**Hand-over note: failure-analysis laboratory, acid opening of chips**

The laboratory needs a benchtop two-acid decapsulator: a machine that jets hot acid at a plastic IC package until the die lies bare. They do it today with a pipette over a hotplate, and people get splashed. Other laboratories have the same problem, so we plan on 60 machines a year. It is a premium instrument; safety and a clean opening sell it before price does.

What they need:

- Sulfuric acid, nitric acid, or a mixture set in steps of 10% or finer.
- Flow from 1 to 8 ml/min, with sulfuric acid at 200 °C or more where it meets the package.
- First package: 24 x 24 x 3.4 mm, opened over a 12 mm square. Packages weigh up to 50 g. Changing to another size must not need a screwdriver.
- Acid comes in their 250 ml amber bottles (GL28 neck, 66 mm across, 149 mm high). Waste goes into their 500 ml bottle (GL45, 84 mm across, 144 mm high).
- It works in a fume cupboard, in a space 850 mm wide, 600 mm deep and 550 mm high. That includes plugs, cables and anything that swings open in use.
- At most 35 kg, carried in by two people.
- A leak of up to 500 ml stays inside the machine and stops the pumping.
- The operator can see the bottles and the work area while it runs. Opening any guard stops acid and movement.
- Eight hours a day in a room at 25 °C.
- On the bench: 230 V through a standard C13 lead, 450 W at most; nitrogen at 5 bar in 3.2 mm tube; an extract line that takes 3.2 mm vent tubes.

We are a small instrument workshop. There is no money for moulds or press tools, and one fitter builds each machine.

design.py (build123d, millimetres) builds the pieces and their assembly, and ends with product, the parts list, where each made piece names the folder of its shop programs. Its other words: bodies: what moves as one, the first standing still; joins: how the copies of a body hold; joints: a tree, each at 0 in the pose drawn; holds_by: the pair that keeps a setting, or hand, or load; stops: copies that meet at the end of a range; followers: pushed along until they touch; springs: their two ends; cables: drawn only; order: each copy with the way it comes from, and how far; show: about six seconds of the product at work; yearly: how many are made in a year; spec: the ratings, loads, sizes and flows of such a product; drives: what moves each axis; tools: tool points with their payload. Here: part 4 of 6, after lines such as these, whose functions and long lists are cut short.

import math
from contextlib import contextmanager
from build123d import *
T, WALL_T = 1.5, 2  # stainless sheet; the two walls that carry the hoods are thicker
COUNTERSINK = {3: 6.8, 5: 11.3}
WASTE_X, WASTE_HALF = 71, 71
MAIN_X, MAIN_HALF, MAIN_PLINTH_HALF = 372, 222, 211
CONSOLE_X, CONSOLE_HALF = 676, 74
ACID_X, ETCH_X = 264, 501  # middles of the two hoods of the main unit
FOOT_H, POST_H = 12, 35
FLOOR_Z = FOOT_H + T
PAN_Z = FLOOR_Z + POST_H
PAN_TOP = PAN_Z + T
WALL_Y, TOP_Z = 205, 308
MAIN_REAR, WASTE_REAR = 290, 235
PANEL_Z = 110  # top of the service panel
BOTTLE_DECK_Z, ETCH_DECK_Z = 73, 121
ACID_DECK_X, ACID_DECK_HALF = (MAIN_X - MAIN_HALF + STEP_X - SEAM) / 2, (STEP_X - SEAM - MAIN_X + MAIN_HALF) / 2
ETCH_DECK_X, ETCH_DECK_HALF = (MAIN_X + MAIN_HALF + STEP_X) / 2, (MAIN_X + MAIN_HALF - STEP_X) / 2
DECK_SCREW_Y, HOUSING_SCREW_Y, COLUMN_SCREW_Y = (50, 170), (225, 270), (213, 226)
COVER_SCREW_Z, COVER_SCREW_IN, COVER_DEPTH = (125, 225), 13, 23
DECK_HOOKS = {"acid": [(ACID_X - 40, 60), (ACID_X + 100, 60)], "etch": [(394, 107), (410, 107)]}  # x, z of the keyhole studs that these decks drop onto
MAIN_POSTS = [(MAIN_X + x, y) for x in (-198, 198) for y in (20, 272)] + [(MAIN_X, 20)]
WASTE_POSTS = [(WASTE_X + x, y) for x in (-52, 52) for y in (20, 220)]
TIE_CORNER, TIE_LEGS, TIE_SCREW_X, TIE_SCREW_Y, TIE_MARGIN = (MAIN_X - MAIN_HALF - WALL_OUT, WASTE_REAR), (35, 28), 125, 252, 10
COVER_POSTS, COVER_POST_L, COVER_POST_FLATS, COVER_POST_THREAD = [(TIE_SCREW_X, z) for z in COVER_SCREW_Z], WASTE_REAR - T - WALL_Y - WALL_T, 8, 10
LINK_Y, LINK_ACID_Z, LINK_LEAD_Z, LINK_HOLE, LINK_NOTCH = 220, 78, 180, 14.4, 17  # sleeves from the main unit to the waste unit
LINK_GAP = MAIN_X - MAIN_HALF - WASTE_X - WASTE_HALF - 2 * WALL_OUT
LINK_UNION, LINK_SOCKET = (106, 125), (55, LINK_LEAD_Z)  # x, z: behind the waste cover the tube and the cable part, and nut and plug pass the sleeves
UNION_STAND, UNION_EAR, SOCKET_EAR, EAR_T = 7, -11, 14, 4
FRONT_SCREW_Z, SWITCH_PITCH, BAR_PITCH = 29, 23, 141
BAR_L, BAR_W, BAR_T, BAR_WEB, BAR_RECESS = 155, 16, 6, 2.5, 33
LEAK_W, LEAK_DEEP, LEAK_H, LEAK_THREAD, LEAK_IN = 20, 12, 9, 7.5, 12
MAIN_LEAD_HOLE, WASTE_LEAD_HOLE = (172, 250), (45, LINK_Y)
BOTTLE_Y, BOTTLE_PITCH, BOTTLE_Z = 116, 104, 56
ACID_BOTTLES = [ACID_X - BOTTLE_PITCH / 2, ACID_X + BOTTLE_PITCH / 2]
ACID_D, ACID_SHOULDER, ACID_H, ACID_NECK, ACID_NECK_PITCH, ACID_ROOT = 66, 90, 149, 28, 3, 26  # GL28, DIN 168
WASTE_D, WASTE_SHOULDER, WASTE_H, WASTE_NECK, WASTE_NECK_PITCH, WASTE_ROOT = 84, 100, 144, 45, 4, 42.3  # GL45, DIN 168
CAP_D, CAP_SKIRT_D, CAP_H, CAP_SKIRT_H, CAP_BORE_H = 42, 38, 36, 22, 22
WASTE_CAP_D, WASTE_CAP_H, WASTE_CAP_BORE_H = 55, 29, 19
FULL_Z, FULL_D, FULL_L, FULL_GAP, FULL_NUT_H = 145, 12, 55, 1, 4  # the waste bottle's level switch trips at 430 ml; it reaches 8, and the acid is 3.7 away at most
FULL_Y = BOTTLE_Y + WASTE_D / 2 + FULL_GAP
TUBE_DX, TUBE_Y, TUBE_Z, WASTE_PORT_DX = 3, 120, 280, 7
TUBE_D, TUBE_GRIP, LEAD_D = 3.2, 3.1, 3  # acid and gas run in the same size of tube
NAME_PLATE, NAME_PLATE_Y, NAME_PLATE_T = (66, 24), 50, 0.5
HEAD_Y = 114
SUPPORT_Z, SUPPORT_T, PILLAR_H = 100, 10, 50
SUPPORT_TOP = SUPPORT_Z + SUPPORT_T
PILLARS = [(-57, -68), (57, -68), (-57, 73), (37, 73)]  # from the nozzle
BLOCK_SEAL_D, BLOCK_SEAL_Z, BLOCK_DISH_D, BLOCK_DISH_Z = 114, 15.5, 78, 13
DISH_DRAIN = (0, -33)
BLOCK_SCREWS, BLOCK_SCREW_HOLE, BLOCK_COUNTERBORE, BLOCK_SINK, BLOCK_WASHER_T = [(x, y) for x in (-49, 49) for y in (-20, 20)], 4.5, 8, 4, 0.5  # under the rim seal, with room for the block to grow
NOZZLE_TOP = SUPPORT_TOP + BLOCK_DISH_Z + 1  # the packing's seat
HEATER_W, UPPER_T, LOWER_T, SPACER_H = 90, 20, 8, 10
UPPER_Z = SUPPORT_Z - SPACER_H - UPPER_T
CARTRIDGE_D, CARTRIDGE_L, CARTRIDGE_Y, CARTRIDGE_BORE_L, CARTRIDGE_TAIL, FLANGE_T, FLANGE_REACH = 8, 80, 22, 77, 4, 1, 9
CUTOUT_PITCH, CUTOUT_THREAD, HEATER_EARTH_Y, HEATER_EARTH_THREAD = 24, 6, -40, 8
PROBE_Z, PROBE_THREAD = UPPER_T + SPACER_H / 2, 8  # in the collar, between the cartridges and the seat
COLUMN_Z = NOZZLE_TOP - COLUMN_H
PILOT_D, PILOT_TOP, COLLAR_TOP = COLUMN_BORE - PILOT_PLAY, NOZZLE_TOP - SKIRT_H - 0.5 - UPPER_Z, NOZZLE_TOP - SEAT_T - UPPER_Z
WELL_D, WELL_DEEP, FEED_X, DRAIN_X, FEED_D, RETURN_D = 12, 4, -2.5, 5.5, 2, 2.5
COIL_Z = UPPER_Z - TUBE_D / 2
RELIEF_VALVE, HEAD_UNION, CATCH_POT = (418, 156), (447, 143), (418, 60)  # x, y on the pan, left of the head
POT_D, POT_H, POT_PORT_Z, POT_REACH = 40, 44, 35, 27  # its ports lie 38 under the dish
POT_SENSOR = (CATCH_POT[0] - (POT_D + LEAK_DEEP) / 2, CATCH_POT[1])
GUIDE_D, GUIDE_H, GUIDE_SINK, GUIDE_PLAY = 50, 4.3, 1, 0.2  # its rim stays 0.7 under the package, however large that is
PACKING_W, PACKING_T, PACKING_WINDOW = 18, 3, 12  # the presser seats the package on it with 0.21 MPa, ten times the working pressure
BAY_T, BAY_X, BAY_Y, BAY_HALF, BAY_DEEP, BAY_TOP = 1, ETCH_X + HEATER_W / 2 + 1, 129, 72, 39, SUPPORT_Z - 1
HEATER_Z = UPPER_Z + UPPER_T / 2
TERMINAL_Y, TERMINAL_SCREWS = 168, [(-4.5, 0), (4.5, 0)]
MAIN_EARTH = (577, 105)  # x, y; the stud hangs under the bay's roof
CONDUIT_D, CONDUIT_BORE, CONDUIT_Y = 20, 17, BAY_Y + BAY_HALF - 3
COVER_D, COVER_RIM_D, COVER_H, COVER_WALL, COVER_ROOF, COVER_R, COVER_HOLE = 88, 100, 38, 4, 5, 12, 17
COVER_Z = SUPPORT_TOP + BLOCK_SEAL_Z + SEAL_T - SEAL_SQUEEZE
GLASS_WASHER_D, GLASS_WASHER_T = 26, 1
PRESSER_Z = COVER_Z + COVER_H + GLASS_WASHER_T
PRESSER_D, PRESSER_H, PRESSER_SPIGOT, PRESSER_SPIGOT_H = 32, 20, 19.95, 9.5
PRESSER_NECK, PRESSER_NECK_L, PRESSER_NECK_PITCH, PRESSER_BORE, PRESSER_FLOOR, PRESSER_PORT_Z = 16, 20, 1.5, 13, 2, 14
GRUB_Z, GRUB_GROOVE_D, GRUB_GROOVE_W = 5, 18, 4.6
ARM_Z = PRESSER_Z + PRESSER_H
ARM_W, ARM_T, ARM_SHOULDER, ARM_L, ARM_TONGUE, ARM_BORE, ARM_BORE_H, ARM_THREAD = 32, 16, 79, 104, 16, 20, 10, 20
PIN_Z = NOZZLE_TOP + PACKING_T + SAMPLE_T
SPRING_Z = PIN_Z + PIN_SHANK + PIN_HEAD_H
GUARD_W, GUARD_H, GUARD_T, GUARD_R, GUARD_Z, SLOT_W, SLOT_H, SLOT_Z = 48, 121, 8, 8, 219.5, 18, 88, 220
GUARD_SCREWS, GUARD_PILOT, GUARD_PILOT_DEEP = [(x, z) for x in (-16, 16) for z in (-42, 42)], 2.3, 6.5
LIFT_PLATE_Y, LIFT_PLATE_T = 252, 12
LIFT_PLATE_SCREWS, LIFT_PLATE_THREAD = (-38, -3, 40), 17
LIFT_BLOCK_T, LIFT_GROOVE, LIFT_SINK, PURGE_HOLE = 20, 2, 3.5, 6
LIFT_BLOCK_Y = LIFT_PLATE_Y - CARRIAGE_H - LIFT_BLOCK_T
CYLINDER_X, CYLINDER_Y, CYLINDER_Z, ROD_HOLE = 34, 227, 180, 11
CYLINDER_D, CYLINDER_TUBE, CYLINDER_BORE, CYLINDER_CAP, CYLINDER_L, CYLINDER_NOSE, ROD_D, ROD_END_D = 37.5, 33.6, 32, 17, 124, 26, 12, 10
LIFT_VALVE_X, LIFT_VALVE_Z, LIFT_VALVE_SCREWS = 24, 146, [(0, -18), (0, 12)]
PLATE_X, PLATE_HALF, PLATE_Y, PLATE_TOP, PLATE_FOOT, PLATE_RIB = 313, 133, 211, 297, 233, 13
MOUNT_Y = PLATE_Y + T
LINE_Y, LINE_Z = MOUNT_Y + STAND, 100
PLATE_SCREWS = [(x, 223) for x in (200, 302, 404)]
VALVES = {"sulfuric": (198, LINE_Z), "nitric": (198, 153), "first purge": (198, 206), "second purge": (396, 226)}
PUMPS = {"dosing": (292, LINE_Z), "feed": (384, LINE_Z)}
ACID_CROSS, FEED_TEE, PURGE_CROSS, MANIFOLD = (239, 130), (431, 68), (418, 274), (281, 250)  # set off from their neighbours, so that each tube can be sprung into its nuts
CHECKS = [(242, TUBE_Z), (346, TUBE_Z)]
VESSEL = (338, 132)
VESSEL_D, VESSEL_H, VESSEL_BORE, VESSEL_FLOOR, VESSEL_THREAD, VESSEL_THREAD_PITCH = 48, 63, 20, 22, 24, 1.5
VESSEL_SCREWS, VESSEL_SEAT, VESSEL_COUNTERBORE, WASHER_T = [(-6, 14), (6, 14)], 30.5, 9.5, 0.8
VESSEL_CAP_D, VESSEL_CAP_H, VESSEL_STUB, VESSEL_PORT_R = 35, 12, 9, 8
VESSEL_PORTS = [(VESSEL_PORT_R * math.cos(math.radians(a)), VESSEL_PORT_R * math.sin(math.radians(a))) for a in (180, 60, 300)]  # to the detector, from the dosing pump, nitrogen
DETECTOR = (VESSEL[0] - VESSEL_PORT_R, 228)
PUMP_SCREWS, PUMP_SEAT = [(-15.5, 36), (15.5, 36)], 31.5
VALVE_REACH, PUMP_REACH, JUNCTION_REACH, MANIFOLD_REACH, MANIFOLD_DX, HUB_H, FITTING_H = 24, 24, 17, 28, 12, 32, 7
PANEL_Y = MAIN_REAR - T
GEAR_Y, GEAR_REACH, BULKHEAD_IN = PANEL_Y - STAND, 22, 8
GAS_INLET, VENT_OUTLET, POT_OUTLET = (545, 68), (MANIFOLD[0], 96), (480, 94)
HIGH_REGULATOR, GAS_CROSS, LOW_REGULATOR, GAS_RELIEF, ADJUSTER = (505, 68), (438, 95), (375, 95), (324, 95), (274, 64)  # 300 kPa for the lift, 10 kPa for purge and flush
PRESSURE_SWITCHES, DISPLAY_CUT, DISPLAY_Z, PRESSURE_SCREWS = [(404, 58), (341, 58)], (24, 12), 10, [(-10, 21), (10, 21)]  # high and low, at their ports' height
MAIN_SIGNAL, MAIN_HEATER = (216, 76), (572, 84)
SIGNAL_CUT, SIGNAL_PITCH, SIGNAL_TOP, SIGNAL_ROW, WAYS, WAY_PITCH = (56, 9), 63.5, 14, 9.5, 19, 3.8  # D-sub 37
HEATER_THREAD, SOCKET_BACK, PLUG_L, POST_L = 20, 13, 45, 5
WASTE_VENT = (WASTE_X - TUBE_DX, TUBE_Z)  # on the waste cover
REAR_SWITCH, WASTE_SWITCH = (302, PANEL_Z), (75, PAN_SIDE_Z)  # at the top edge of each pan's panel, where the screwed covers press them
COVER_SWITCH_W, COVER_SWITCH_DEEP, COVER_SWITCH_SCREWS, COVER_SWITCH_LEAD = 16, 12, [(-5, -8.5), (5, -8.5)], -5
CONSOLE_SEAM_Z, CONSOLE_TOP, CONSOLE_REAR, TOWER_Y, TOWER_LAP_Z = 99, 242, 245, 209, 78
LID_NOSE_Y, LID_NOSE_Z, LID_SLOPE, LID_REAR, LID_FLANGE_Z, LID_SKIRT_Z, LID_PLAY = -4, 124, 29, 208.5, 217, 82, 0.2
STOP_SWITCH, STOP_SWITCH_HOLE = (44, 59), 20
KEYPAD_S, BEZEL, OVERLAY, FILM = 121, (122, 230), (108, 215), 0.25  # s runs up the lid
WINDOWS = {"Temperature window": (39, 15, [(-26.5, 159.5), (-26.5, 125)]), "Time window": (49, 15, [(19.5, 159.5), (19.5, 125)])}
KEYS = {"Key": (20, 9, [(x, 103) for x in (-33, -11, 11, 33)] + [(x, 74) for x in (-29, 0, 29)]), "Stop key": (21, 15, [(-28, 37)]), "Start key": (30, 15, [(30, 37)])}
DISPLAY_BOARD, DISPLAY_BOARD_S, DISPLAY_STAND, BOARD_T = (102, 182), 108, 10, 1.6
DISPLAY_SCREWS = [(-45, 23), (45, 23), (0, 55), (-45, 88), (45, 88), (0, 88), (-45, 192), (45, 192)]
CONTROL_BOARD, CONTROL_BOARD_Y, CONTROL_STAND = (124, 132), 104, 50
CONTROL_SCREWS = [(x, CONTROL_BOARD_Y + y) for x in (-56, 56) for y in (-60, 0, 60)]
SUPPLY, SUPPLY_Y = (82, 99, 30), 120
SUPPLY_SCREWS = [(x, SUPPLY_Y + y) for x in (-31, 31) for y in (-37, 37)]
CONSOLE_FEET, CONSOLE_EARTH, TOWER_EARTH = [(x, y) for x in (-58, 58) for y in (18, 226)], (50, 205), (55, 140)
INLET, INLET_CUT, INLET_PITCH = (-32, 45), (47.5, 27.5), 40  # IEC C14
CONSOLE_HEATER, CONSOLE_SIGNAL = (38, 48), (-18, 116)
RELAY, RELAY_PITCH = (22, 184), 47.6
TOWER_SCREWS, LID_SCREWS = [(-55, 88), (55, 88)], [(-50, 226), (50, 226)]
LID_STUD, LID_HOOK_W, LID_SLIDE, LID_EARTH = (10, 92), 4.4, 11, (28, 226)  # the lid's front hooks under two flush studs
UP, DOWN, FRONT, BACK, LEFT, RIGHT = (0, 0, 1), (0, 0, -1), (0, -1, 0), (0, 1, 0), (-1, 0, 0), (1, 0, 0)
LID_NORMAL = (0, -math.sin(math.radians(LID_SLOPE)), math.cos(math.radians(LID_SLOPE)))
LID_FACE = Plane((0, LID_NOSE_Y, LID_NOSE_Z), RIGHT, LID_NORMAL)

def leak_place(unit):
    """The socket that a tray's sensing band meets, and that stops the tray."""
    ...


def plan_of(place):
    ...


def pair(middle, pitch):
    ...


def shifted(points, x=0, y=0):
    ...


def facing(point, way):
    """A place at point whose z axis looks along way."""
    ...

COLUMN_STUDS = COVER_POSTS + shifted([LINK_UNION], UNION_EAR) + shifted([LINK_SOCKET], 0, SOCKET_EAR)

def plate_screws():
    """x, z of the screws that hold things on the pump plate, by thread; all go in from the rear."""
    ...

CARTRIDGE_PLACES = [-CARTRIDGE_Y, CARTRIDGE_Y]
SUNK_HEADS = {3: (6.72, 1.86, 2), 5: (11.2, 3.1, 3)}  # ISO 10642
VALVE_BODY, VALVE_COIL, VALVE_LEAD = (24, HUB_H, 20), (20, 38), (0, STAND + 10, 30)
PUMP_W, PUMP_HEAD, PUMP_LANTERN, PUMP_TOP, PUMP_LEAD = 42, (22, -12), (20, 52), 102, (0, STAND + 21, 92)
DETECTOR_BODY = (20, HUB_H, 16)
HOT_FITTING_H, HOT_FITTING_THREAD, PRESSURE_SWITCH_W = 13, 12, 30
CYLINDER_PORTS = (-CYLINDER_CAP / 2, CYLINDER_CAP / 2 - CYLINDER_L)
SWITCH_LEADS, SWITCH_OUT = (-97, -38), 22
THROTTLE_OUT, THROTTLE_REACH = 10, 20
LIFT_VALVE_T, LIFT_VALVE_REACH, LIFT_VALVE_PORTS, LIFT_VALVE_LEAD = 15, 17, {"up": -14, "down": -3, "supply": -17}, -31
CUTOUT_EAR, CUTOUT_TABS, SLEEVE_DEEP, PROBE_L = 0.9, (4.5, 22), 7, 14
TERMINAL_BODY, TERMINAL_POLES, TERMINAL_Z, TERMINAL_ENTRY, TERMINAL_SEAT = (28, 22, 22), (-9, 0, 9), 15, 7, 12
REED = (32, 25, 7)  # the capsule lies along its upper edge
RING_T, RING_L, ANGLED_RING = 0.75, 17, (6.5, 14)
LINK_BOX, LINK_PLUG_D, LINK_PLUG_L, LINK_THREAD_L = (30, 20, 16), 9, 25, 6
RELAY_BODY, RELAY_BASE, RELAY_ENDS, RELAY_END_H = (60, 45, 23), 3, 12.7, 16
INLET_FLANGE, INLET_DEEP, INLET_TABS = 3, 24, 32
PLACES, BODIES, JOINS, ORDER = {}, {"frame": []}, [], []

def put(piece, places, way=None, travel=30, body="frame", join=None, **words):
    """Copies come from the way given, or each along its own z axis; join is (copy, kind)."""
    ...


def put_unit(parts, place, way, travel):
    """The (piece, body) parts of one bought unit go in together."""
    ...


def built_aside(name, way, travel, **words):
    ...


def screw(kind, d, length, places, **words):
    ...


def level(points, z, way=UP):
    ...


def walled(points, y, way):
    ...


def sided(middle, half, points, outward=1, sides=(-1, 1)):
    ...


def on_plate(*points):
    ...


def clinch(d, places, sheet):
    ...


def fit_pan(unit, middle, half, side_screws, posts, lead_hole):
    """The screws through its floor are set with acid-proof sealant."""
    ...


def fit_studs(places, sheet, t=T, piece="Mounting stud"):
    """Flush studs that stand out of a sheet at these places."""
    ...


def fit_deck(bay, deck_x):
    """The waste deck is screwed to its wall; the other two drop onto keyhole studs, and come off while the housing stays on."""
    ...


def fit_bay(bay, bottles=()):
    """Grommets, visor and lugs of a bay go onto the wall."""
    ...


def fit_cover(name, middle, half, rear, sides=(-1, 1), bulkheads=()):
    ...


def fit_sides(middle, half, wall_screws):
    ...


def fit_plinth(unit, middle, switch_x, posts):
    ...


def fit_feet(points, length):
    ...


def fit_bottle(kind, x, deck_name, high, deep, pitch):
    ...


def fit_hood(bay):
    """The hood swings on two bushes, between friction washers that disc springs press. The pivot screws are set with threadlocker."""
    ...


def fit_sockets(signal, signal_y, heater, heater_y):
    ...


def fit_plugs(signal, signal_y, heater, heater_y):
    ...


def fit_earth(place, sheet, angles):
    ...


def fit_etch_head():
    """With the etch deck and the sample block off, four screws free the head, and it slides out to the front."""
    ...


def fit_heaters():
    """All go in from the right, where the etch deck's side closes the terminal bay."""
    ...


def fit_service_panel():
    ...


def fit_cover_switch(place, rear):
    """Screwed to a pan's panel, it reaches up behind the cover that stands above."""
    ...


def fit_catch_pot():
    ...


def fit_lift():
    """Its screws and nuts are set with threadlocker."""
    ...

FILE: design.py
def fit_pump_plate():
    plate, screws = put("Pump plate", Pos(PLATE_X, 0, 0)), plate_screws()
    clinch(4, level(PLATE_SCREWS, PAN_TOP + T), plate)
    for d, points in screws.items():
        clinch(d, walled(points, PLATE_Y, FRONT), plate)
    for name, place in zip(PUMPS, on_plate(*PUMPS.values())):
        put_unit([("Pump drive", "frame"), ("Pump head", "frame"), ("Pump rotor", name + " pump")], place, BACK, 50)
    put("Solenoid valve", on_plate(*VALVES.values()), BACK, 50)
    put("Cross", on_plate(ACID_CROSS, PURGE_CROSS), BACK, 50)
    put("Tee", on_plate(FEED_TEE), BACK, 50)
    put("Manifold", on_plate(MANIFOLD), BACK, 50)
    put("Check valve", on_plate(*CHECKS), BACK, 50)
    put("Level detector", on_plate(DETECTOR), BACK, 50)
    with built_aside("vessel", BACK, 50):
        x, z = VESSEL
        put("Vessel", Pos(x, LINE_Y, z))
        put("Vessel cap", Pos(x, LINE_Y, z + VESSEL_H), travel=12)
        put("Tube fitting", level(shifted(VESSEL_PORTS, x, LINE_Y), z + VESSEL_H + VESSEL_CAP_H) + level([(x, LINE_Y)], z, DOWN), travel=10)
    on_pumps, on_vessel = screws[4][:-2], screws[4][-2:]
    put("Washer M4", walled(on_vessel, MOUNT_Y + VESSEL_SEAT, BACK), travel=20)
    screw("Cap", 4, 35, walled(on_pumps, MOUNT_Y + PUMP_SEAT, BACK) + walled(on_vessel, MOUNT_Y + VESSEL_SEAT + WASHER_T, BACK))
    screw("Cap", 3, 35, walled(screws[3], MOUNT_Y + HUB_H, BACK))


def fit_presser():
    def at(z):
        return Pos(ETCH_X, HEAD_Y, z)

    put("Presser body", at(PRESSER_Z), body="lift")
    put("Push-in fitting", facing((ETCH_X, HEAD_Y + PRESSER_D / 2, PRESSER_Z + PRESSER_PORT_Z), BACK), travel=6, body="lift")
    put("Glass washer", at(PRESSER_Z - GLASS_WASHER_T), DOWN, 20, "lift")
    put("Glass cover", at(COVER_Z), DOWN, 20, "lift")
    inside = COVER_Z + COVER_H - COVER_ROOF - GLASS_WASHER_T
    put("Glass washer", at(inside), DOWN, 40, "lift")
    put("Cover nut", at(inside), DOWN, 40, "lift")
    put("Presser pin", at(PIN_Z), travel=70, body="presser")
    put("Presser spring", at(SPRING_Z), body="lift")
    put("Arm", at(ARM_Z), travel=15, body="lift")
    screw("Set", 4, 6, [facing((ETCH_X - GRUB_GROOVE_D / 2 - 6, HEAD_Y, ARM_Z + GRUB_Z), LEFT)], body="lift")


def fit_waste_gear():
    inside = WALL_Y + WALL_T
    put("Cover post", walled(COVER_POSTS, inside, BACK), travel=12)
    put("Union", Pos(LINK_UNION[0], inside, LINK_UNION[1]) * Rot(0, 90, 0), BACK, 15)
    put("Link socket", Pos(LINK_SOCKET[0], inside, LINK_SOCKET[1]), BACK, 15)
    put("Nut M4", walled(COLUMN_STUDS[len(COVER_POSTS):], inside + EAR_T, BACK), travel=10)


def fit_console():
    def local(points):
        return shifted(points, CONSOLE_X)

    rear, face = CONSOLE_REAR - T, Pos(CONSOLE_X, 0, 0) * Location(LID_FACE)
    inlet_screws = local(shifted([(0, -INLET_PITCH / 2), (0, INLET_PITCH / 2)], *INLET))
    base = put("Console base", Pos(CONSOLE_X, 0, 0))
    clinch(4, level(local(CONSOLE_FEET), FLOOR_Z), base)
    clinch(3, walled(local(TOWER_SCREWS) + inlet_screws, rear - T, FRONT), base)
    for place, way in zip(sided(CONSOLE_X, CONSOLE_HALF, [LID_STUD], -1), (LEFT, RIGHT)):
        put("Lid stud", place, way, 10, join=(base, "press"))
    fit_feet(local(CONSOLE_FEET), 8)
    fit_earth(Pos(CONSOLE_X, 0, 0) * CONSOLE_STUD, base, CONSOLE_RINGS)
    fit_sockets(None, None, local([CONSOLE_HEATER])[0], rear)
    put("Mains inlet", walled(local([INLET]), rear, BACK), travel=35)
    screw("Countersunk", 3, 8, walled(inlet_screws, rear + INLET_FLANGE - (COUNTERSINK[3] - SUNK_HEADS[3][0]) / 2, BACK))
    switch, _ = put_unit([("Stop switch", "frame"), ("Stop rocker", "stop rocker")], walled(local([STOP_SWITCH]), 0, FRONT)[0], FRONT, 25)
    JOINS.append([switch, base, "snap"])
    put("Power supply", Pos(CONSOLE_X, SUPPLY_Y, FLOOR_Z), travel=90)
    screw("Button", 3, 4, level(local(SUPPLY_SCREWS), FOOT_H, DOWN))
    put("Board post", level(local(CONTROL_SCREWS), FLOOR_Z), travel=90)
    screw("Button", 3, 6, level(local(CONTROL_SCREWS), FOOT_H, DOWN))
    put("Controller board", Pos(CONSOLE_X, CONTROL_BOARD_Y, CONTROL_Z - BOARD_T), travel=40)
    screw("Button", 3, 6, level(local(CONTROL_SCREWS), CONTROL_Z))
    with built_aside("console lid", UP, 25, path=[[0, LID_SLIDE, 0], [0, 0, 25]]):
        lid = put("Console lid", Pos(CONSOLE_X, 0, 0))
        put("Clinch standoff", [face * facing((*p, 0), DOWN) for p in DISPLAY_SCREWS], LID_NORMAL, 12, join=(lid, "press"))
        put("Clinch nut M3", walled(local(LID_SCREWS), LID_REAR - T, FRONT), travel=1.2, join=(lid, "press"))
        fit_earth(Pos(CONSOLE_X, 0, 0) * LID_EARTH_STUD, lid, [LID_RING])
        put("Lid post", walled(local(LID_SCREWS), LID_REAR, BACK), travel=10)
        put("Display board", face * Pos(0, DISPLAY_BOARD_S, -DISPLAY_STAND - BOARD_T), tuple(-c for c in LID_NORMAL), 20)
        screw("Button", 3, 6, [face * facing((*p, -DISPLAY_STAND - BOARD_T), DOWN) for p in DISPLAY_SCREWS])
        put("Keypad bezel", face * Pos(0, KEYPAD_S, 0), travel=5, join=(lid, "glue"))
        with built_aside("overlay", LID_NORMAL, 5):
            overlay = put("Keypad overlay", face * Pos(0, KEYPAD_S, 0), join=(lid, "glue"))
            put("Key pip", [face * facing((*p, 0), DOWN) for _, _, points in KEYS.values() for p in points], travel=5, join=(overlay, "glue"))
        for name, (_, _, points) in WINDOWS.items():
            put(name, [face * Pos(*p, 0) for p in points], travel=5, join=(lid, "glue"))
        for name, (_, _, points) in KEYS.items():
            put(name, [face * Pos(*p, FILM) for p in points], travel=5, join=(overlay, "glue"))
    with built_aside("console tower", BACK, 40):
        fit_earth(Pos(CONSOLE_X, 0, 0) * TOWER_STUD, put("Console tower", Pos(CONSOLE_X, 0, 0)), TOWER_RINGS)
        fit_sockets(local([CONSOLE_SIGNAL])[0], CONSOLE_REAR, None, None)
        put("Heater relay", walled(local([RELAY]), rear, FRONT), travel=40)
        screw("Button", 4, 10, walled(local(pair(RELAY, RELAY_PITCH)), CONSOLE_REAR, BACK))
        put("Nut M4", walled(local(pair(RELAY, RELAY_PITCH)), rear - RELAY_BASE, FRONT), travel=25)
    screw("Button", 3, 6, walled(local(TOWER_SCREWS + LID_SCREWS), CONSOLE_REAR, BACK))
    fit_plugs(local([CONSOLE_SIGNAL])[0], CONSOLE_REAR, local([CONSOLE_HEATER])[0], rear)


LUGS, DECKS, HINGES, TRAY_ENDS, CAPS = {}, {}, {}, {}, {}
CONTROL_Z = FLOOR_Z + CONTROL_STAND + BOARD_T
MAIN_STUD, MAIN_RINGS = level([MAIN_EARTH], BAY_TOP - BAY_T, DOWN)[0], (270, 90)
CONSOLE_STUD, CONSOLE_RINGS = Pos(*CONSOLE_EARTH, FLOOR_Z), (180, 215, 270, 100)
TOWER_STUD, TOWER_RINGS = walled([TOWER_EARTH], CONSOLE_REAR - T, FRONT)[0], (270, 75)
LID_EARTH_STUD, LID_RING = walled([LID_EARTH], LID_REAR, BACK)[0], 45
HEAD_PILLARS = shifted(PILLARS, ETCH_X, HEAD_Y)

# The main unit, from its pan up
main_pan = fit_pan("Main", MAIN_X, MAIN_HALF, HOUSING_SCREW_Y, MAIN_POSTS, MAIN_LEAD_HOLE)
fit_studs(level(shifted([HEAD_UNION], UNION_EAR), PAN_TOP), main_pan)
put("Union", Location(Plane((*HEAD_UNION, PAN_TOP), BACK, RIGHT)), UP, 15)
put("Nut M4", level(shifted([HEAD_UNION], UNION_EAR), PAN_TOP + EAR_T), travel=10)
fit_service_panel()
put("Pillar", level(HEAD_PILLARS, PAN_TOP))
screw("Button", 5, 10, level(HEAD_PILLARS, PAN_Z, DOWN))
with built_aside("etch head", UP, 90):
    fit_etch_head()
    with built_aside("lift", RIGHT, 120):
        fit_lift()
    screw("Cap", 6, 25, level([(ETCH_X + x, LIFT_PLATE_Y + LIFT_PLATE_T / 2) for x in LIFT_PLATE_SCREWS], SUPPORT_Z, DOWN))
screw("Button", 5, 20, level(HEAD_PILLARS, SUPPORT_TOP))
fit_heaters()
fit_catch_pot()
with built_aside("pump plate", UP, 70):
    fit_pump_plate()
screw("Button", 4, 8, level(PLATE_SCREWS, PAN_Z, DOWN))
with built_aside("casing", UP, 260):
    housing_name = put("Rear housing", Pos(MAIN_X, 0, 0))
    clinch(4, [facing((TIE_CORNER[0] + WALL_T, TIE_SCREW_Y, z), RIGHT) for z in COVER_SCREW_Z], housing_name)
    put("Keyhole stud", walled(DECK_HOOKS["acid"] + DECK_HOOKS["etch"], WALL_Y, FRONT), BACK, 8, join=(housing_name, "press"))
    fit_bay("acid", ACID_BOTTLES)
    fit_bay("etch")
    put("Slot guard", facing((ETCH_X, WALL_Y, GUARD_Z), FRONT))
    put("Tapping screw", walled(shifted(GUARD_SCREWS, ETCH_X, GUARD_Z), WALL_Y + WALL_T, BACK), travel=10)
with built_aside("sample block", UP, 30):
    sample_block = put("Sample block", Pos(ETCH_X, HEAD_Y, SUPPORT_TOP))
    put("Tube fitting", level(shifted([DISH_DRAIN], ETCH_X, HEAD_Y), SUPPORT_TOP, DOWN), travel=10)
put("Washer M3", level(shifted(BLOCK_SCREWS, ETCH_X, HEAD_Y), SUPPORT_TOP + BLOCK_SEAL_Z - BLOCK_SINK), travel=10)
screw("Cap", 3, 20, level(shifted(BLOCK_SCREWS, ETCH_X, HEAD_Y), SUPPORT_TOP + BLOCK_SEAL_Z - BLOCK_SINK + BLOCK_WASHER_T))
fit_deck("acid", ACID_DECK_X)
fit_deck("etch", ETCH_DECK_X)
fit_sides(MAIN_X, MAIN_HALF, HOUSING_SCREW_Y)
put("Rim seal", Pos(ETCH_X, HEAD_Y, SUPPORT_TOP + BLOCK_SEAL_Z), join=(sample_block, "rests"))
put("Packing guide", Pos(ETCH_X, HEAD_Y, SUPPORT_TOP + BLOCK_DISH_Z - GUIDE_SINK), join=(sample_block, "rests"))
put("Package locator", Pos(ETCH_X, HEAD_Y, NOZZLE_TOP), join=("Nozzle body-1", "rests"))
put("Packing", Pos(ETCH_X, HEAD_Y, NOZZLE_TOP), join=("Nozzle body-1", "rests"))
put("Sample", Pos(ETCH_X, HEAD_Y, NOZZLE_TOP + PACKING_T), join=("Packing-1", "rests"))
with built_aside("arm and cover", FRONT, 170, path=[[0, 0, 20], [0, -170, 0]]):
    fit_presser()
screw("Cap", 8, 35, walled([(ETCH_X, ARM_Z + ARM_T / 2)], LIFT_BLOCK_Y + LIFT_BLOCK_T, BACK), body="lift")
fit_cover("Rear cover", MAIN_X, MAIN_HALF, MAIN_REAR)
fit_plinth("Main", MAIN_X, ACID_X, MAIN_POSTS)
put("Name plate", level([(x, NAME_PLATE_Y) for x in ACID_BOTTLES], BOTTLE_DECK_Z), travel=5, join=(DECKS["acid"], "glue"))
for bottle_x in ACID_BOTTLES:
    fit_bottle("Acid", bottle_x, DECKS["acid"], ACID_H, CAP_BORE_H, ACID_NECK_PITCH)
fit_hood("acid")
fit_hood("etch")
fit_plugs(MAIN_SIGNAL, MAIN_REAR, MAIN_HEATER, MAIN_REAR)
put("Link sleeve", [facing((TIE_CORNER[0] - LINK_GAP / 2, LINK_Y, z), LEFT) for z in (LINK_ACID_Z, LINK_LEAD_Z)], travel=15)

with built_aside("waste unit", LEFT, 30):
    fit_pan("Waste", WASTE_X, WASTE_HALF, COLUMN_SCREW_Y, WASTE_POSTS, WASTE_LEAD_HOLE)
    fit_cover_switch(WASTE_SWITCH, WASTE_REAR)
    with built_aside("waste casing", UP, 30):
        fit_studs(walled(COLUMN_STUDS, WALL_Y + WALL_T, BACK), put("Waste column", Pos(WASTE_X, 0, 0)), WALL_T)
        fit_deck("waste", WASTE_X)
        fit_bay("waste", [WASTE_X])
        fit_waste_gear()
        with built_aside("level switch", FRONT, 25):
            put("Waste level switch", walled([(WASTE_X, FULL_Z)], FULL_Y, BACK))
            put("Panel nut M12", walled([(WASTE_X, FULL_Z)], WALL_Y, FRONT), travel=FULL_L)
        put("Panel nut M12", walled([(WASTE_X, FULL_Z)], WALL_Y + WALL_T, BACK), travel=20)
    fit_sides(WASTE_X, WASTE_HALF, COLUMN_SCREW_Y)
    fit_plinth("Waste", WASTE_X, WASTE_X, WASTE_POSTS)
    fit_bottle("Waste", WASTE_X, DECKS["waste"], WASTE_H, WASTE_CAP_BORE_H, WASTE_NECK_PITCH)
    fit_hood("waste")
put("Link plug", facing((LINK_SOCKET[0] + LINK_BOX[0] / 2, LINK_Y, LINK_LEAD_Z), RIGHT), travel=10)
fit_cover("Waste cover", WASTE_X, WASTE_HALF, WASTE_REAR, (-1,), [WASTE_VENT])
put("Tie bracket", Pos(*TIE_CORNER, 0), UP, 200)
screw("Button", 4, 10, walled(COVER_POSTS, WASTE_REAR + WALL_T, BACK))
screw("Button", 4, 6, [facing((TIE_CORNER[0] - WALL_T, TIE_SCREW_Y, z), LEFT) for z in COVER_SCREW_Z])

with built_aside("console", RIGHT, 30):
    fit_console()



BEND_DIAMETERS = 3.5
ACID_LINE, GAS_LINE, LEAD = (TUBE_D, "white plastic"), (TUBE_D, "blue plastic"), (LEAD_D, "grey plastic")
LIVE, NEUTRAL, EARTH, CORE = (3, "brown plastic"), (3, "blue plastic"), (3, "green plastic"), (2, "red plastic")
HOT_LIVE, HOT_NEUTRAL, HOT_EARTH, HEATER_LEAD = (2, "brown PTFE"), (2, "blue PTFE"), (2, "green PTFE"), (1.5, "white PTFE")  # they stand heat and acid
HOT_LEAD = (LEAD_D, "grey PTFE")  # of the two sensors under the etch deck
LINK_LEAD = (4, "grey plastic")
LEFT_RISER, NEAR_Y, FAR_Y, LEAD_Y = 162, 257, 263, PANEL_Y - SIGNAL_ROW  # layers that pass behind the pumps
TURN = 12  # room for a tube's bend
FLOOR_LINE_Y, FLOOR_LINE_Z, NOTCH_Y, NOTCH_X = 246, 53, 199, 453  # the spent acid runs along the pan; the head's lines turn here to pass wall and pump plate
SLACK_Y, SLACK_IN, SLACK_OUT = (143, 166, 189), 46, 38  # loops under the visor let an acid bottle come 150 forward, off its dip tube


def run(kind, *corners, lifted=0):
    """Straight legs with round bends; the first points ride on the lift."""
    d, finish = kind
    points = [Vector(p) for p in corners]
    ways = [(b - a).normalized() for a, b in zip(points, points[1:])]
    backs = [0, *(BEND_DIAMETERS * d * math.tan(math.radians(a.get_angle(b) / 2)) for a, b in zip(ways, ways[1:])), 0]
    room = [min(1, (b - a).length / max(backs[k] + backs[k + 1], 0.1)) for k, (a, b) in enumerate(zip(points, points[1:]))]
    backs = [back * min(room[max(k - 1, 0):k + 1]) for k, back in enumerate(backs)]
    marks = []
    for k, way in enumerate(ways):
        start, end = points[k] + way * backs[k], points[k + 1] - way * backs[k + 1]
        marks += [(start, way), (end, way)] if (end - start).length > 2 else [(points[0] if k == 0 else points[-1] if k == len(ways) - 1 else (start + end) / 2, way)]
    return {"d": d, "finish": finish, "through": [["lift" if k < lifted else "frame", [round(c, 2) for c in p], [round(c, 4) for c in way]] for k, (p, way) in enumerate(marks)]}


def sheathed(kind, *corners):
    return [run(kind, *corners)]


def twin(kind, *corners):
    """Two cores side by side, in the room of one lead."""
    d, finish = kind
    return [run((d / 2, finish), *[Vector(p) + Vector(1, 1, 1) * side * d / 6 for p in corners]) for side in (-1, 1)]


def mouth(place, dx=0, dz=0, y=LINE_Y):
    return place[0] + dx, y, place[1] + dz


def slack(bottle, side):
    """One of a bottle's two tubes, from its cap through its loop to the wall."""
    x, z, inward = bottle + side * TUBE_DX, TUBE_Z + 2 + 2 * side, math.copysign(1, ACID_X - bottle)
    first, second, third = SLACK_Y
    near, far = x + inward * SLACK_IN, x - inward * SLACK_OUT
    return [(x, TUBE_Y, z), (x, first, z), (near, first, z), (near, second, z), (far, second, z), (far, third, z), (x, third, z)]


def acid_lines():
    """Bottles, valves, dosing pump, vessel, feed pump, relief valve and on into the coil. With the first purge valve open, the dosing pump clears its own lines."""
    sulfuric, nitric, first_purge, second_purge = VALVES.values()
    dosing, feed = PUMPS.values()
    (left, right), dip, (relief_x, relief_y) = ACID_BOTTLES, BOTTLE_Z + 6, RELIEF_VALVE
    cap_top = VESSEL[1] + VESSEL_H + VESSEL_CAP_H + FITTING_H
    inlet_x, inlet_y = VESSEL[0] + VESSEL_PORTS[1][0], LINE_Y + VESSEL_PORTS[1][1]
    reach, tee_x, tee_z = JUNCTION_REACH + TURN - 1, *FEED_TEE

    def round_to_cross(valve, side):
        return [mouth(valve, VALVE_REACH), mouth(valve, VALVE_REACH + TURN - 1), mouth(valve, VALVE_REACH + TURN - 1, y=NEAR_Y),
                mouth(ACID_CROSS, side * reach, y=NEAR_Y), mouth(ACID_CROSS, side * reach), mouth(ACID_CROSS, side * JUNCTION_REACH)]

    ways = [
        [(left - TUBE_DX, TUBE_Y, dip), *slack(left, -1), (left - TUBE_DX, FAR_Y, TUBE_Z), (LEFT_RISER, FAR_Y, TUBE_Z), (LEFT_RISER, FAR_Y, sulfuric[1]), (LEFT_RISER, LINE_Y, sulfuric[1]), mouth(sulfuric, -VALVE_REACH)],
        [(right - TUBE_DX, TUBE_Y, dip), *slack(right, -1), (right - TUBE_DX, NEAR_Y, TUBE_Z), (right - TUBE_DX, NEAR_Y, TUBE_Z - 2 * TURN), (LEFT_RISER, NEAR_Y, TUBE_Z - 2 * TURN),
         (LEFT_RISER, NEAR_Y, nitric[1]), (LEFT_RISER, LINE_Y, nitric[1]), mouth(nitric, -VALVE_REACH)],
        round_to_cross(sulfuric, -1),
        round_to_cross(nitric, 1),
        [mouth(first_purge, VALVE_REACH), (ACID_CROSS[0], LINE_Y, first_purge[1]), mouth(ACID_CROSS, 0, JUNCTION_REACH)],
        [mouth(ACID_CROSS, 0, -JUNCTION_REACH), (ACID_CROSS[0], LINE_Y, LINE_Z), mouth(dosing, -PUMP_REACH)],
        [mouth(dosing, PUMP_REACH), mouth(dosing, PUMP_REACH + TURN), (inlet_x, FAR_Y, LINE_Z + TURN), (inlet_x, FAR_Y, cap_top + TURN), (inlet_x, inlet_y, cap_top + TURN), (inlet_x, inlet_y, cap_top)],
        [mouth(VESSEL, 0, -FITTING_H), (VESSEL[0], LINE_Y, LINE_Z), mouth(feed, -PUMP_REACH)],
        [mouth(feed, PUMP_REACH), (tee_x, LINE_Y, LINE_Z), mouth(FEED_TEE, 0, JUNCTION_REACH)],
        [mouth(second_purge, VALVE_REACH), mouth(second_purge, VALVE_REACH + TURN), mouth(second_purge, VALVE_REACH + TURN, -TURN * 8), (tee_x - reach, LINE_Y + TURN + 2, LINE_Z - 8),
         mouth(FEED_TEE, -reach), mouth(FEED_TEE, -JUNCTION_REACH)],
        [mouth(FEED_TEE, JUNCTION_REACH), mouth(FEED_TEE, reach), (tee_x + reach, NOTCH_Y, COIL_Z), (relief_x, NOTCH_Y, COIL_Z), (relief_x, relief_y + JUNCTION_REACH, COIL_Z)]]
    return [run(ACID_LINE, *way) for way in ways]

def waste_lines():
    """The spent acid goes through two unions to the waste bottle. The dish and the relief valve drain into the catch pot, which is vented at the rear."""
    (union_x, union_y), (pot_x, pot_y), (link_x, link_z) = HEAD_UNION, CATCH_POT, LINK_UNION
    union_z, port_z, neck_z, column_y = PAN_TOP + UNION_STAND, PAN_TOP + POT_PORT_Z, BOTTLE_Z + WASTE_H - 5, WALL_Y + WALL_T + UNION_STAND
    drain_y, drain_z, vent_z = HEAD_Y + DISH_DRAIN[1], SUPPORT_TOP - FITTING_H, PAN_TOP + POT_H + FITTING_H

    def from_bottle(side):
        return [(WASTE_X + side * WASTE_PORT_DX, BOTTLE_Y, z) for z in (neck_z, neck_z + 35)] + [(WASTE_X + side * TUBE_DX, BOTTLE_Y, TUBE_Z)]

    ways = [
        [(ETCH_X + DRAIN_X, HEAD_Y, COLUMN_Z - HOT_FITTING_H), (ETCH_X + DRAIN_X, HEAD_Y, union_z), (union_x, HEAD_Y, union_z), (union_x, union_y - JUNCTION_REACH, union_z)],
        [(union_x, union_y + JUNCTION_REACH, union_z), (union_x, union_y + JUNCTION_REACH + 4, union_z), (NOTCH_X, union_y + JUNCTION_REACH + 18, union_z), (NOTCH_X, FLOOR_LINE_Y, FLOOR_LINE_Z),
         (VALVES["sulfuric"][0] + 40, FLOOR_LINE_Y, FLOOR_LINE_Z), (MAIN_LEAD_HOLE[0] + 10, LINE_Y - 3, LINK_ACID_Z), (LEFT_RISER, LINK_Y, LINK_ACID_Z), (TIE_SCREW_X + 5, LINK_Y, LINK_ACID_Z),
         (link_x, column_y, LINK_ACID_Z), (link_x, column_y, link_z - JUNCTION_REACH)],
        [*from_bottle(1), (WASTE_X + TUBE_DX, LINK_Y, TUBE_Z), (link_x, LINK_Y, TUBE_Z), (link_x, column_y, LINK_LEAD_Z + 30), (link_x, column_y, link_z + JUNCTION_REACH)],
        [*from_bottle(-1), mouth(WASTE_VENT, y=WASTE_REAR - T - BULKHEAD_IN)],
        [(ETCH_X, drain_y, drain_z), (ETCH_X, drain_y, drain_z - TURN + 2), (ETCH_X, pot_y, drain_z - TURN + 1), (pot_x + POT_REACH + TURN, pot_y, port_z), (pot_x + POT_REACH, pot_y, port_z)],
        [(RELIEF_VALVE[0], RELIEF_VALVE[1] - JUNCTION_REACH, port_z), (pot_x, pot_y + POT_REACH, port_z)],
        [(pot_x, pot_y, vent_z), (pot_x, pot_y, vent_z + TURN), (pot_x, NOTCH_Y - 35, vent_z + TURN), (pot_x, NOTCH_Y, COIL_Z + 7), (POT_OUTLET[0], NOTCH_Y, COIL_Z + 7),
         mouth(POT_OUTLET, 0, -TURN - 7, FLOOR_LINE_Y), mouth(POT_OUTLET, y=GEAR_Y), mouth(POT_OUTLET, y=PANEL_Y - BULKHEAD_IN)]]
    return [run(ACID_LINE, *way) for way in ways]


def blanket_lines():
    """A vented trickle of nitrogen over the vessel, to the bottles' breathers and the first purge valve; it is taken from the 10 kPa of the second."""
    _, _, first_purge, second_purge = VALVES.values()
    cap_top, manifold_top, reach = VESSEL[1] + VESSEL_H + VESSEL_CAP_H + FITTING_H, MANIFOLD[1] + JUNCTION_REACH, JUNCTION_REACH + TURN - 1
    gas_x, gas_y, over = VESSEL[0] + VESSEL_PORTS[2][0], LINE_Y + VESSEL_PORTS[2][1], cap_top + 2 * TURN
    left_x, right_x = MANIFOLD[0] - MANIFOLD_DX, MANIFOLD[0] + MANIFOLD_DX
    riser, faller, roof = ADJUSTER[0] - GEAR_REACH - TURN, ADJUSTER[0] + GEAR_REACH + TURN, PURGE_CROSS[1] + reach
    ways = [[(x + TUBE_DX, TUBE_Y, BOTTLE_Z + ACID_H - 8), *slack(x, 1), (x + TUBE_DX, WALL_Y, TUBE_Z + 2), (x + TUBE_DX, LINE_Y, TUBE_Z), mouth(check, -JUNCTION_REACH)] for x, check in zip(ACID_BOTTLES, CHECKS)] + [
        [mouth(CHECKS[0], JUNCTION_REACH), (left_x, LINE_Y, TUBE_Z), (left_x, LINE_Y, manifold_top)],
        [mouth(CHECKS[1], JUNCTION_REACH), mouth(CHECKS[1], JUNCTION_REACH + TURN), mouth(CHECKS[1], JUNCTION_REACH + TURN, y=FAR_Y), (right_x, FAR_Y, TUBE_Z), (right_x, LINE_Y, TUBE_Z), (right_x, LINE_Y, manifold_top)],
        [mouth(MANIFOLD, -MANIFOLD_REACH), (LEFT_RISER, LINE_Y, MANIFOLD[1]), (LEFT_RISER, LINE_Y, first_purge[1]), mouth(first_purge, -VALVE_REACH)],
        [mouth(MANIFOLD, MANIFOLD_REACH), (DETECTOR[0], LINE_Y, MANIFOLD[1]), (DETECTOR[0], LINE_Y, cap_top)],
        [mouth(MANIFOLD, 0, -JUNCTION_REACH), mouth(MANIFOLD, 0, -JUNCTION_REACH - TURN), mouth(MANIFOLD, 0, -JUNCTION_REACH - TURN, GEAR_Y), mouth(VENT_OUTLET, y=GEAR_Y), mouth(VENT_OUTLET, y=PANEL_Y - BULKHEAD_IN)],
        [mouth(PURGE_CROSS, 0, JUNCTION_REACH), mouth(PURGE_CROSS, 0, reach), (PURGE_CROSS[0], GEAR_Y + 6, roof), (faller, GEAR_Y + 6, roof), (faller, GEAR_Y + 6, PANEL_Z), (faller, GEAR_Y, ADJUSTER[1]), mouth(ADJUSTER, GEAR_REACH, y=GEAR_Y)],
        [mouth(ADJUSTER, -GEAR_REACH, y=GEAR_Y), (riser, GEAR_Y, ADJUSTER[1]), (riser, GEAR_Y, over), (gas_x, GEAR_Y, over), (gas_x, gas_y, over), (gas_x, gas_y, cap_top)],
        [mouth(PURGE_CROSS, -JUNCTION_REACH), mouth(PURGE_CROSS, -reach), mouth(PURGE_CROSS, -reach, y=NEAR_Y), mouth(second_purge, -VALVE_REACH - TURN, y=NEAR_Y),
         mouth(second_purge, -VALVE_REACH - TURN), mouth(second_purge, -VALVE_REACH)]]
    return [run(ACID_LINE, *way) for way in ways]


def gas_lines():
    """The low rail has its own regulator, a switch that shows and watches it, and a relief valve that opens at 14 kPa."""
    high, low, (high_switch, low_switch) = HIGH_REGULATOR, LOW_REGULATOR, PRESSURE_SWITCHES
    valve_x, valve_y, cross_z, loop_y, loop_x = ETCH_X + LIFT_VALVE_X, LIFT_PLATE_Y + LIFT_PLATE_T + 8, 160, 276, 447
    supply, up, down = (LIFT_VALVE_Z + LIFT_VALVE_PORTS[name] for name in ("supply", "up", "down"))
    x, y, top, bottom = ETCH_X + CYLINDER_X + CYLINDER_D / 2 + THROTTLE_OUT, CYLINDER_Y + THROTTLE_REACH, *(CYLINDER_Z + z for z in CYLINDER_PORTS)
    purge_z = PRESSER_Z + PRESSER_PORT_Z

    def gear(place, dx=0, dz=0):
        return mouth(place, dx, dz, GEAR_Y)

    ways = [
        [mouth(GAS_INLET, y=PANEL_Y - BULKHEAD_IN), gear(GAS_INLET), gear(high, GEAR_REACH)],
        [gear(high, -GEAR_REACH), gear(high, -GEAR_REACH - TURN), (GAS_CROSS[0] + JUNCTION_REACH + TURN, GEAR_Y, GAS_CROSS[1]), gear(GAS_CROSS, JUNCTION_REACH)],
        [gear(GAS_CROSS, -JUNCTION_REACH), gear(low, GEAR_REACH)],
        [gear(GAS_CROSS, 0, -JUNCTION_REACH), (GAS_CROSS[0], GEAR_Y, high_switch[1]), gear(high_switch, GEAR_REACH)],
        [gear(GAS_CROSS, 0, JUNCTION_REACH), (GAS_CROSS[0], GEAR_Y, supply), (GAS_CROSS[0] + 3 * TURN, valve_y, supply), (valve_x - LIFT_VALVE_REACH, valve_y, supply)],
        [gear(low, 0, -GEAR_REACH), (low[0], GEAR_Y, low_switch[1]), gear(low_switch, GEAR_REACH)],
        [gear(low, -GEAR_REACH), gear(GAS_RELIEF, JUNCTION_REACH)],
        [gear(GAS_RELIEF, 0, JUNCTION_REACH), gear(GAS_RELIEF, 0, JUNCTION_REACH + TURN), (GAS_RELIEF[0], valve_y, cross_z), (PURGE_CROSS[0], valve_y, cross_z), mouth(PURGE_CROSS, 0, -JUNCTION_REACH - TURN, valve_y),
         mouth(PURGE_CROSS, 0, -JUNCTION_REACH - TURN), mouth(PURGE_CROSS, 0, -JUNCTION_REACH)],
        [(x, y, top), (x, valve_y, top), (x, valve_y, down), (valve_x + LIFT_VALVE_REACH, valve_y, down)],
        [(x, y, bottom), (x, y + TURN, bottom), *[(valve_x + LIFT_VALVE_REACH + TURN, valve_y, z) for z in (SUPPORT_Z - 5, up)], (valve_x + LIFT_VALVE_REACH, valve_y, up)]]
    flush = run(GAS_LINE, (ETCH_X, HEAD_Y + PRESSER_D / 2 + 16.7, purge_z), (ETCH_X, loop_y, purge_z), (ETCH_X, loop_y, PURGE_CROSS[1]), (loop_x, loop_y, PURGE_CROSS[1]), (loop_x, LINE_Y, PURGE_CROSS[1]), mouth(PURGE_CROSS, JUNCTION_REACH), lifted=3)
    return [run(GAS_LINE, *way) for way in ways] + [flush]


def signal_leads():
    """Every lead ends at its own place on the signal socket, counted from the left. Reed and cover switches, the Pt100 and the acid and purge valves have two cores, the rest a sheathed lead."""
    sulfuric, nitric, first_purge, second_purge = VALVES.values()
    dosing, feed = PUMPS.values()
    switch_x, edge_x, reed_z, leak_z = ETCH_X + CYLINDER_X - SWITCH_OUT, 448, FRONT_SCREW_Z + 14, FLOOR_Z + LEAK_H / 2
    main_side, waste_side, front_y = MAIN_X - MAIN_PLINTH_HALF + 5, 2 * WASTE_HALF - 4, 13  # beside and before the trays
    probe_x, probe_z, valve_lead_z = ETCH_X - PILOT_D / 2 - PROBE_L, UPPER_Z + PROBE_Z, LIFT_VALVE_Z + LIFT_VALVE_LEAD
    (main_x, main_y), (waste_x, waste_y), (sensor_x, sensor_y) = plan_of(leak_place("Main")), plan_of(leak_place("Waste")), POT_SENSOR
    box_x, box_z, sensor_z = LINK_SOCKET[0], LINK_LEAD_Z - LINK_BOX[2] / 2, PAN_TOP + LEAK_H / 2

    def through_pan(k, z):
        x, y = MAIN_LEAD_HOLE[0], MAIN_LEAD_HOLE[1] + 3.4 * (1 - k)
        return [(main_side, y - 30, z), (x, y, z), (x, y, 104 + 4 * k)]

    def up_column(side, z):
        x, y = WASTE_LEAD_HOLE[0] + 2 * side, WASTE_LEAD_HOLE[1]
        return [(waste_side, WASTE_REAR - 6, z), (x + 25, WASTE_REAR - 6, z), (x, y, z), (x, y, box_z)]

    def rearward(place, lead, rise=None):
        x, y, z = mouth(place, lead[0], lead[2], MOUNT_Y + lead[1])
        return [(x, y, z), (x, y + 8, z)] if rise is None else [(x, y, z), (x, LEAD_Y, z + rise)]

    def beside_lift(x, y, start, z):
        return [(x, y, start), (x, y, z), (x, LEAD_Y, z)]

    def from_switch(k, z):
        return [mouth(PRESSURE_SWITCHES[k], 0, DISPLAY_Z + PRESSURE_SWITCH_W / 2, LEAD_Y), (PRESSURE_SWITCHES[k][0], LEAD_Y, z)]

    starts = [
        (sheathed, LEAD, [(main_x + 5, main_y - LEAK_DEEP / 2, leak_z), (main_x + 5, T + 3, leak_z), (main_side, T + 3, leak_z)] + through_pan(0, leak_z)),
        (twin, LEAD, [(ETCH_X, T + BAR_WEB + REED[2], reed_z), (ETCH_X, front_y + 4, reed_z), (ETCH_X - 30, front_y, leak_z + 7), (main_side, front_y, leak_z + 7)] + through_pan(1, leak_z + 7)),
        (twin, LEAD, [(ACID_X, T + REED[2], reed_z), (ACID_X, front_y + 2, reed_z), (ACID_X - 30, front_y, leak_z + 14), (main_side, front_y, leak_z + 14)] + through_pan(2, leak_z + 14)),
        (sheathed, LINK_LEAD, [(box_x + LINK_BOX[0] / 2 + LINK_PLUG_L, LINK_Y, LINK_LEAD_Z), (LEFT_RISER + 6, LINK_Y, LINK_LEAD_Z), (LEFT_RISER + 6, LEAD_Y, LINK_LEAD_Z)]),
        *((twin, LEAD, rearward(valve, VALVE_LEAD)) for valve in (sulfuric, nitric, first_purge)),
        (twin, LEAD, rearward(second_purge, VALVE_LEAD, 0)),
        (sheathed, LEAD, rearward(DETECTOR, (0, DETECTOR_BODY[1], 0), 0)),
        (sheathed, LEAD, rearward(feed, PUMP_LEAD, 3)),
        (sheathed, LEAD, rearward(dosing, PUMP_LEAD, -3)),
        (twin, LEAD, [(switch_x, CYLINDER_Y, CYLINDER_Z + SWITCH_LEADS[1]), (edge_x, CYLINDER_Y + 4, CYLINDER_Z + SWITCH_LEADS[1]), (edge_x, LEAD_Y, CYLINDER_Z + SWITCH_LEADS[1] + 2)]),
        (twin, LEAD, [(switch_x, CYLINDER_Y, CYLINDER_Z + SWITCH_LEADS[0]), *beside_lift(edge_x - 2, CYLINDER_Y + 7, CYLINDER_Z + SWITCH_LEADS[0], 138)]),
        (twin, HOT_LEAD, [(probe_x, HEAD_Y, probe_z), (NOTCH_X, HEAD_Y, probe_z), (NOTCH_X, LINE_Y - 4, probe_z), *beside_lift(edge_x - 2, FLOOR_LINE_Y + 4, probe_z, 134)]),
        (sheathed, LEAD, [(ETCH_X + LIFT_VALVE_X - 7.5, GEAR_Y + 2, valve_lead_z), (edge_x + 30, GEAR_Y + 2, valve_lead_z), (edge_x, LEAD_Y, valve_lead_z + 9)]),
        (sheathed, HOT_LEAD, [(sensor_x, sensor_y + LEAK_W / 2, sensor_z), (sensor_x, HEAD_Y, sensor_z), (sensor_x, NOTCH_Y, 89), (NOTCH_X, NOTCH_Y, 89), (NOTCH_X, FLOOR_LINE_Y + 5, 89),
                          *beside_lift(edge_x - 26, FLOOR_LINE_Y + 5, 89, 120)]),
        (sheathed, LEAD, from_switch(0, 116)),
        (sheathed, LEAD, from_switch(1, 112)),
        (twin, LEAD, [(REAR_SWITCH[0] - COVER_SWITCH_W / 2, LEAD_Y, REAR_SWITCH[1] + COVER_SWITCH_LEAD)])]
    terminals = [MAIN_SIGNAL[0] + (k - (WAYS - 1) / 2) * WAY_PITCH for k in range(WAYS)]
    leads = [lead for (lay, kind, start), x in zip(starts, terminals) for lead in lay(kind, *start, (x, LEAD_Y, start[-1][2]), (x, LEAD_Y, MAIN_SIGNAL[1] + SIGNAL_TOP))]
    switch_y = FULL_Y + FULL_L
    return (leads  # the waste unit's four end at the link socket
            + sheathed(LEAD, (WASTE_X, switch_y, FULL_Z), (WASTE_X, switch_y + TURN - 1, FULL_Z), (box_x + 9, switch_y + TURN - 1, box_z))
            + twin(LEAD, (WASTE_X, T + REED[2], reed_z), (WASTE_X, front_y + 2, reed_z), (WASTE_X + 30, front_y, leak_z + 14), (waste_side, front_y, leak_z + 14), *up_column(1, leak_z + 14))
            + sheathed(LEAD, (waste_x, waste_y + LEAK_W / 2, leak_z), (waste_x, WASTE_REAR - 45, leak_z), (waste_side, WASTE_REAR - 25, leak_z), *up_column(-1, leak_z))
            + twin(LEAD, *[(x, WASTE_REAR - T - SIGNAL_ROW, z) for x, z in ((WASTE_SWITCH[0] - COVER_SWITCH_W / 2, WASTE_SWITCH[1] + COVER_SWITCH_LEAD), (box_x, WASTE_SWITCH[1] + COVER_SWITCH_LEAD), (box_x, box_z))]))


def ring_end(place, angles, k):
    """Where the lead of ring terminal k starts, and a point further out."""
    return [tuple((place * Pos(0, 0, k * RING_T + 2.15) * Rot(0, 0, angles[k]) * Pos(reach, 0, 0)).position) for reach in (RING_L, RING_L + 11)]


def heater_leads():
    """Live goes from the middle pole through the cut-out to the top one; each cartridge lies between that pole and neutral. Supply comes through the conduit, from behind."""
    neutral, live, protected = (HEATER_Z + z for z in TERMINAL_POLES)
    face, x, inside = ETCH_X + HEATER_W / 2, BAY_X + BAY_T + TERMINAL_Z, TERMINAL_BODY[1] / 2 - TERMINAL_ENTRY
    tab_x, tail_x, front, socket_y = face + CUTOUT_TABS[1], face + CARTRIDGE_TAIL, TERMINAL_Y - TERMINAL_BODY[1] / 2, PANEL_Y - SOCKET_BACK
    ring_x, ring_z = face + ANGLED_RING[1], HEATER_Z + ANGLED_RING[0]

    def into_front(dx, z):
        return [(x + dx, front - 6, z), (x + dx, TERMINAL_Y - inside, z)]

    def from_socket(dx, dz):
        return [mouth(MAIN_HEATER, dx, dz, y) for y in (socket_y, CONDUIT_Y - 3)]

    leads = [run(HOT_LIVE, *[(at, HEAD_Y + side * CUTOUT_TABS[0], HEATER_Z) for at in (tab_x - SLEEVE_DEEP, tab_x + out)], (tab_x + out, front - 18, (HEATER_Z + pole) / 2), *into_front(dx, pole))
             for side, out, dx, pole in ((-1, 11, 1.5, protected), (1, 7, 0, live))]
    for y, dz in zip(CARTRIDGE_PLACES, (1.3, -1.3)):
        for side, pole in ((-1, neutral), (1, protected)):
            start = [(at, HEAD_Y + y, HEATER_Z + side) for at in (tail_x, x - 4)]
            leads.append(run(HEATER_LEAD, *start, (x - 1.5, HEAD_Y + y + 12, pole + side * dz), (x - 1.5, TERMINAL_Y - inside, pole + side * dz)))
    leads += [run(kind, *from_socket(dx, dz), (x, TERMINAL_Y + 15, pole), (x, TERMINAL_Y + inside, pole)) for kind, dx, dz, pole in ((HOT_NEUTRAL, -2, -4, neutral), (HOT_LIVE, -3, 1, live))]
    return leads + [run(HOT_EARTH, *from_socket(3, 4), (MAIN_EARTH[0], TERMINAL_Y, ring_end(MAIN_STUD, MAIN_RINGS, 0)[0][2]), ring_end(MAIN_STUD, MAIN_RINGS, 0)[0]),
                    run(HOT_EARTH, *ring_end(MAIN_STUD, MAIN_RINGS, 1), *[(at, HEAD_Y + HEATER_EARTH_Y, ring_z) for at in (ring_x + 10, ring_x)])]
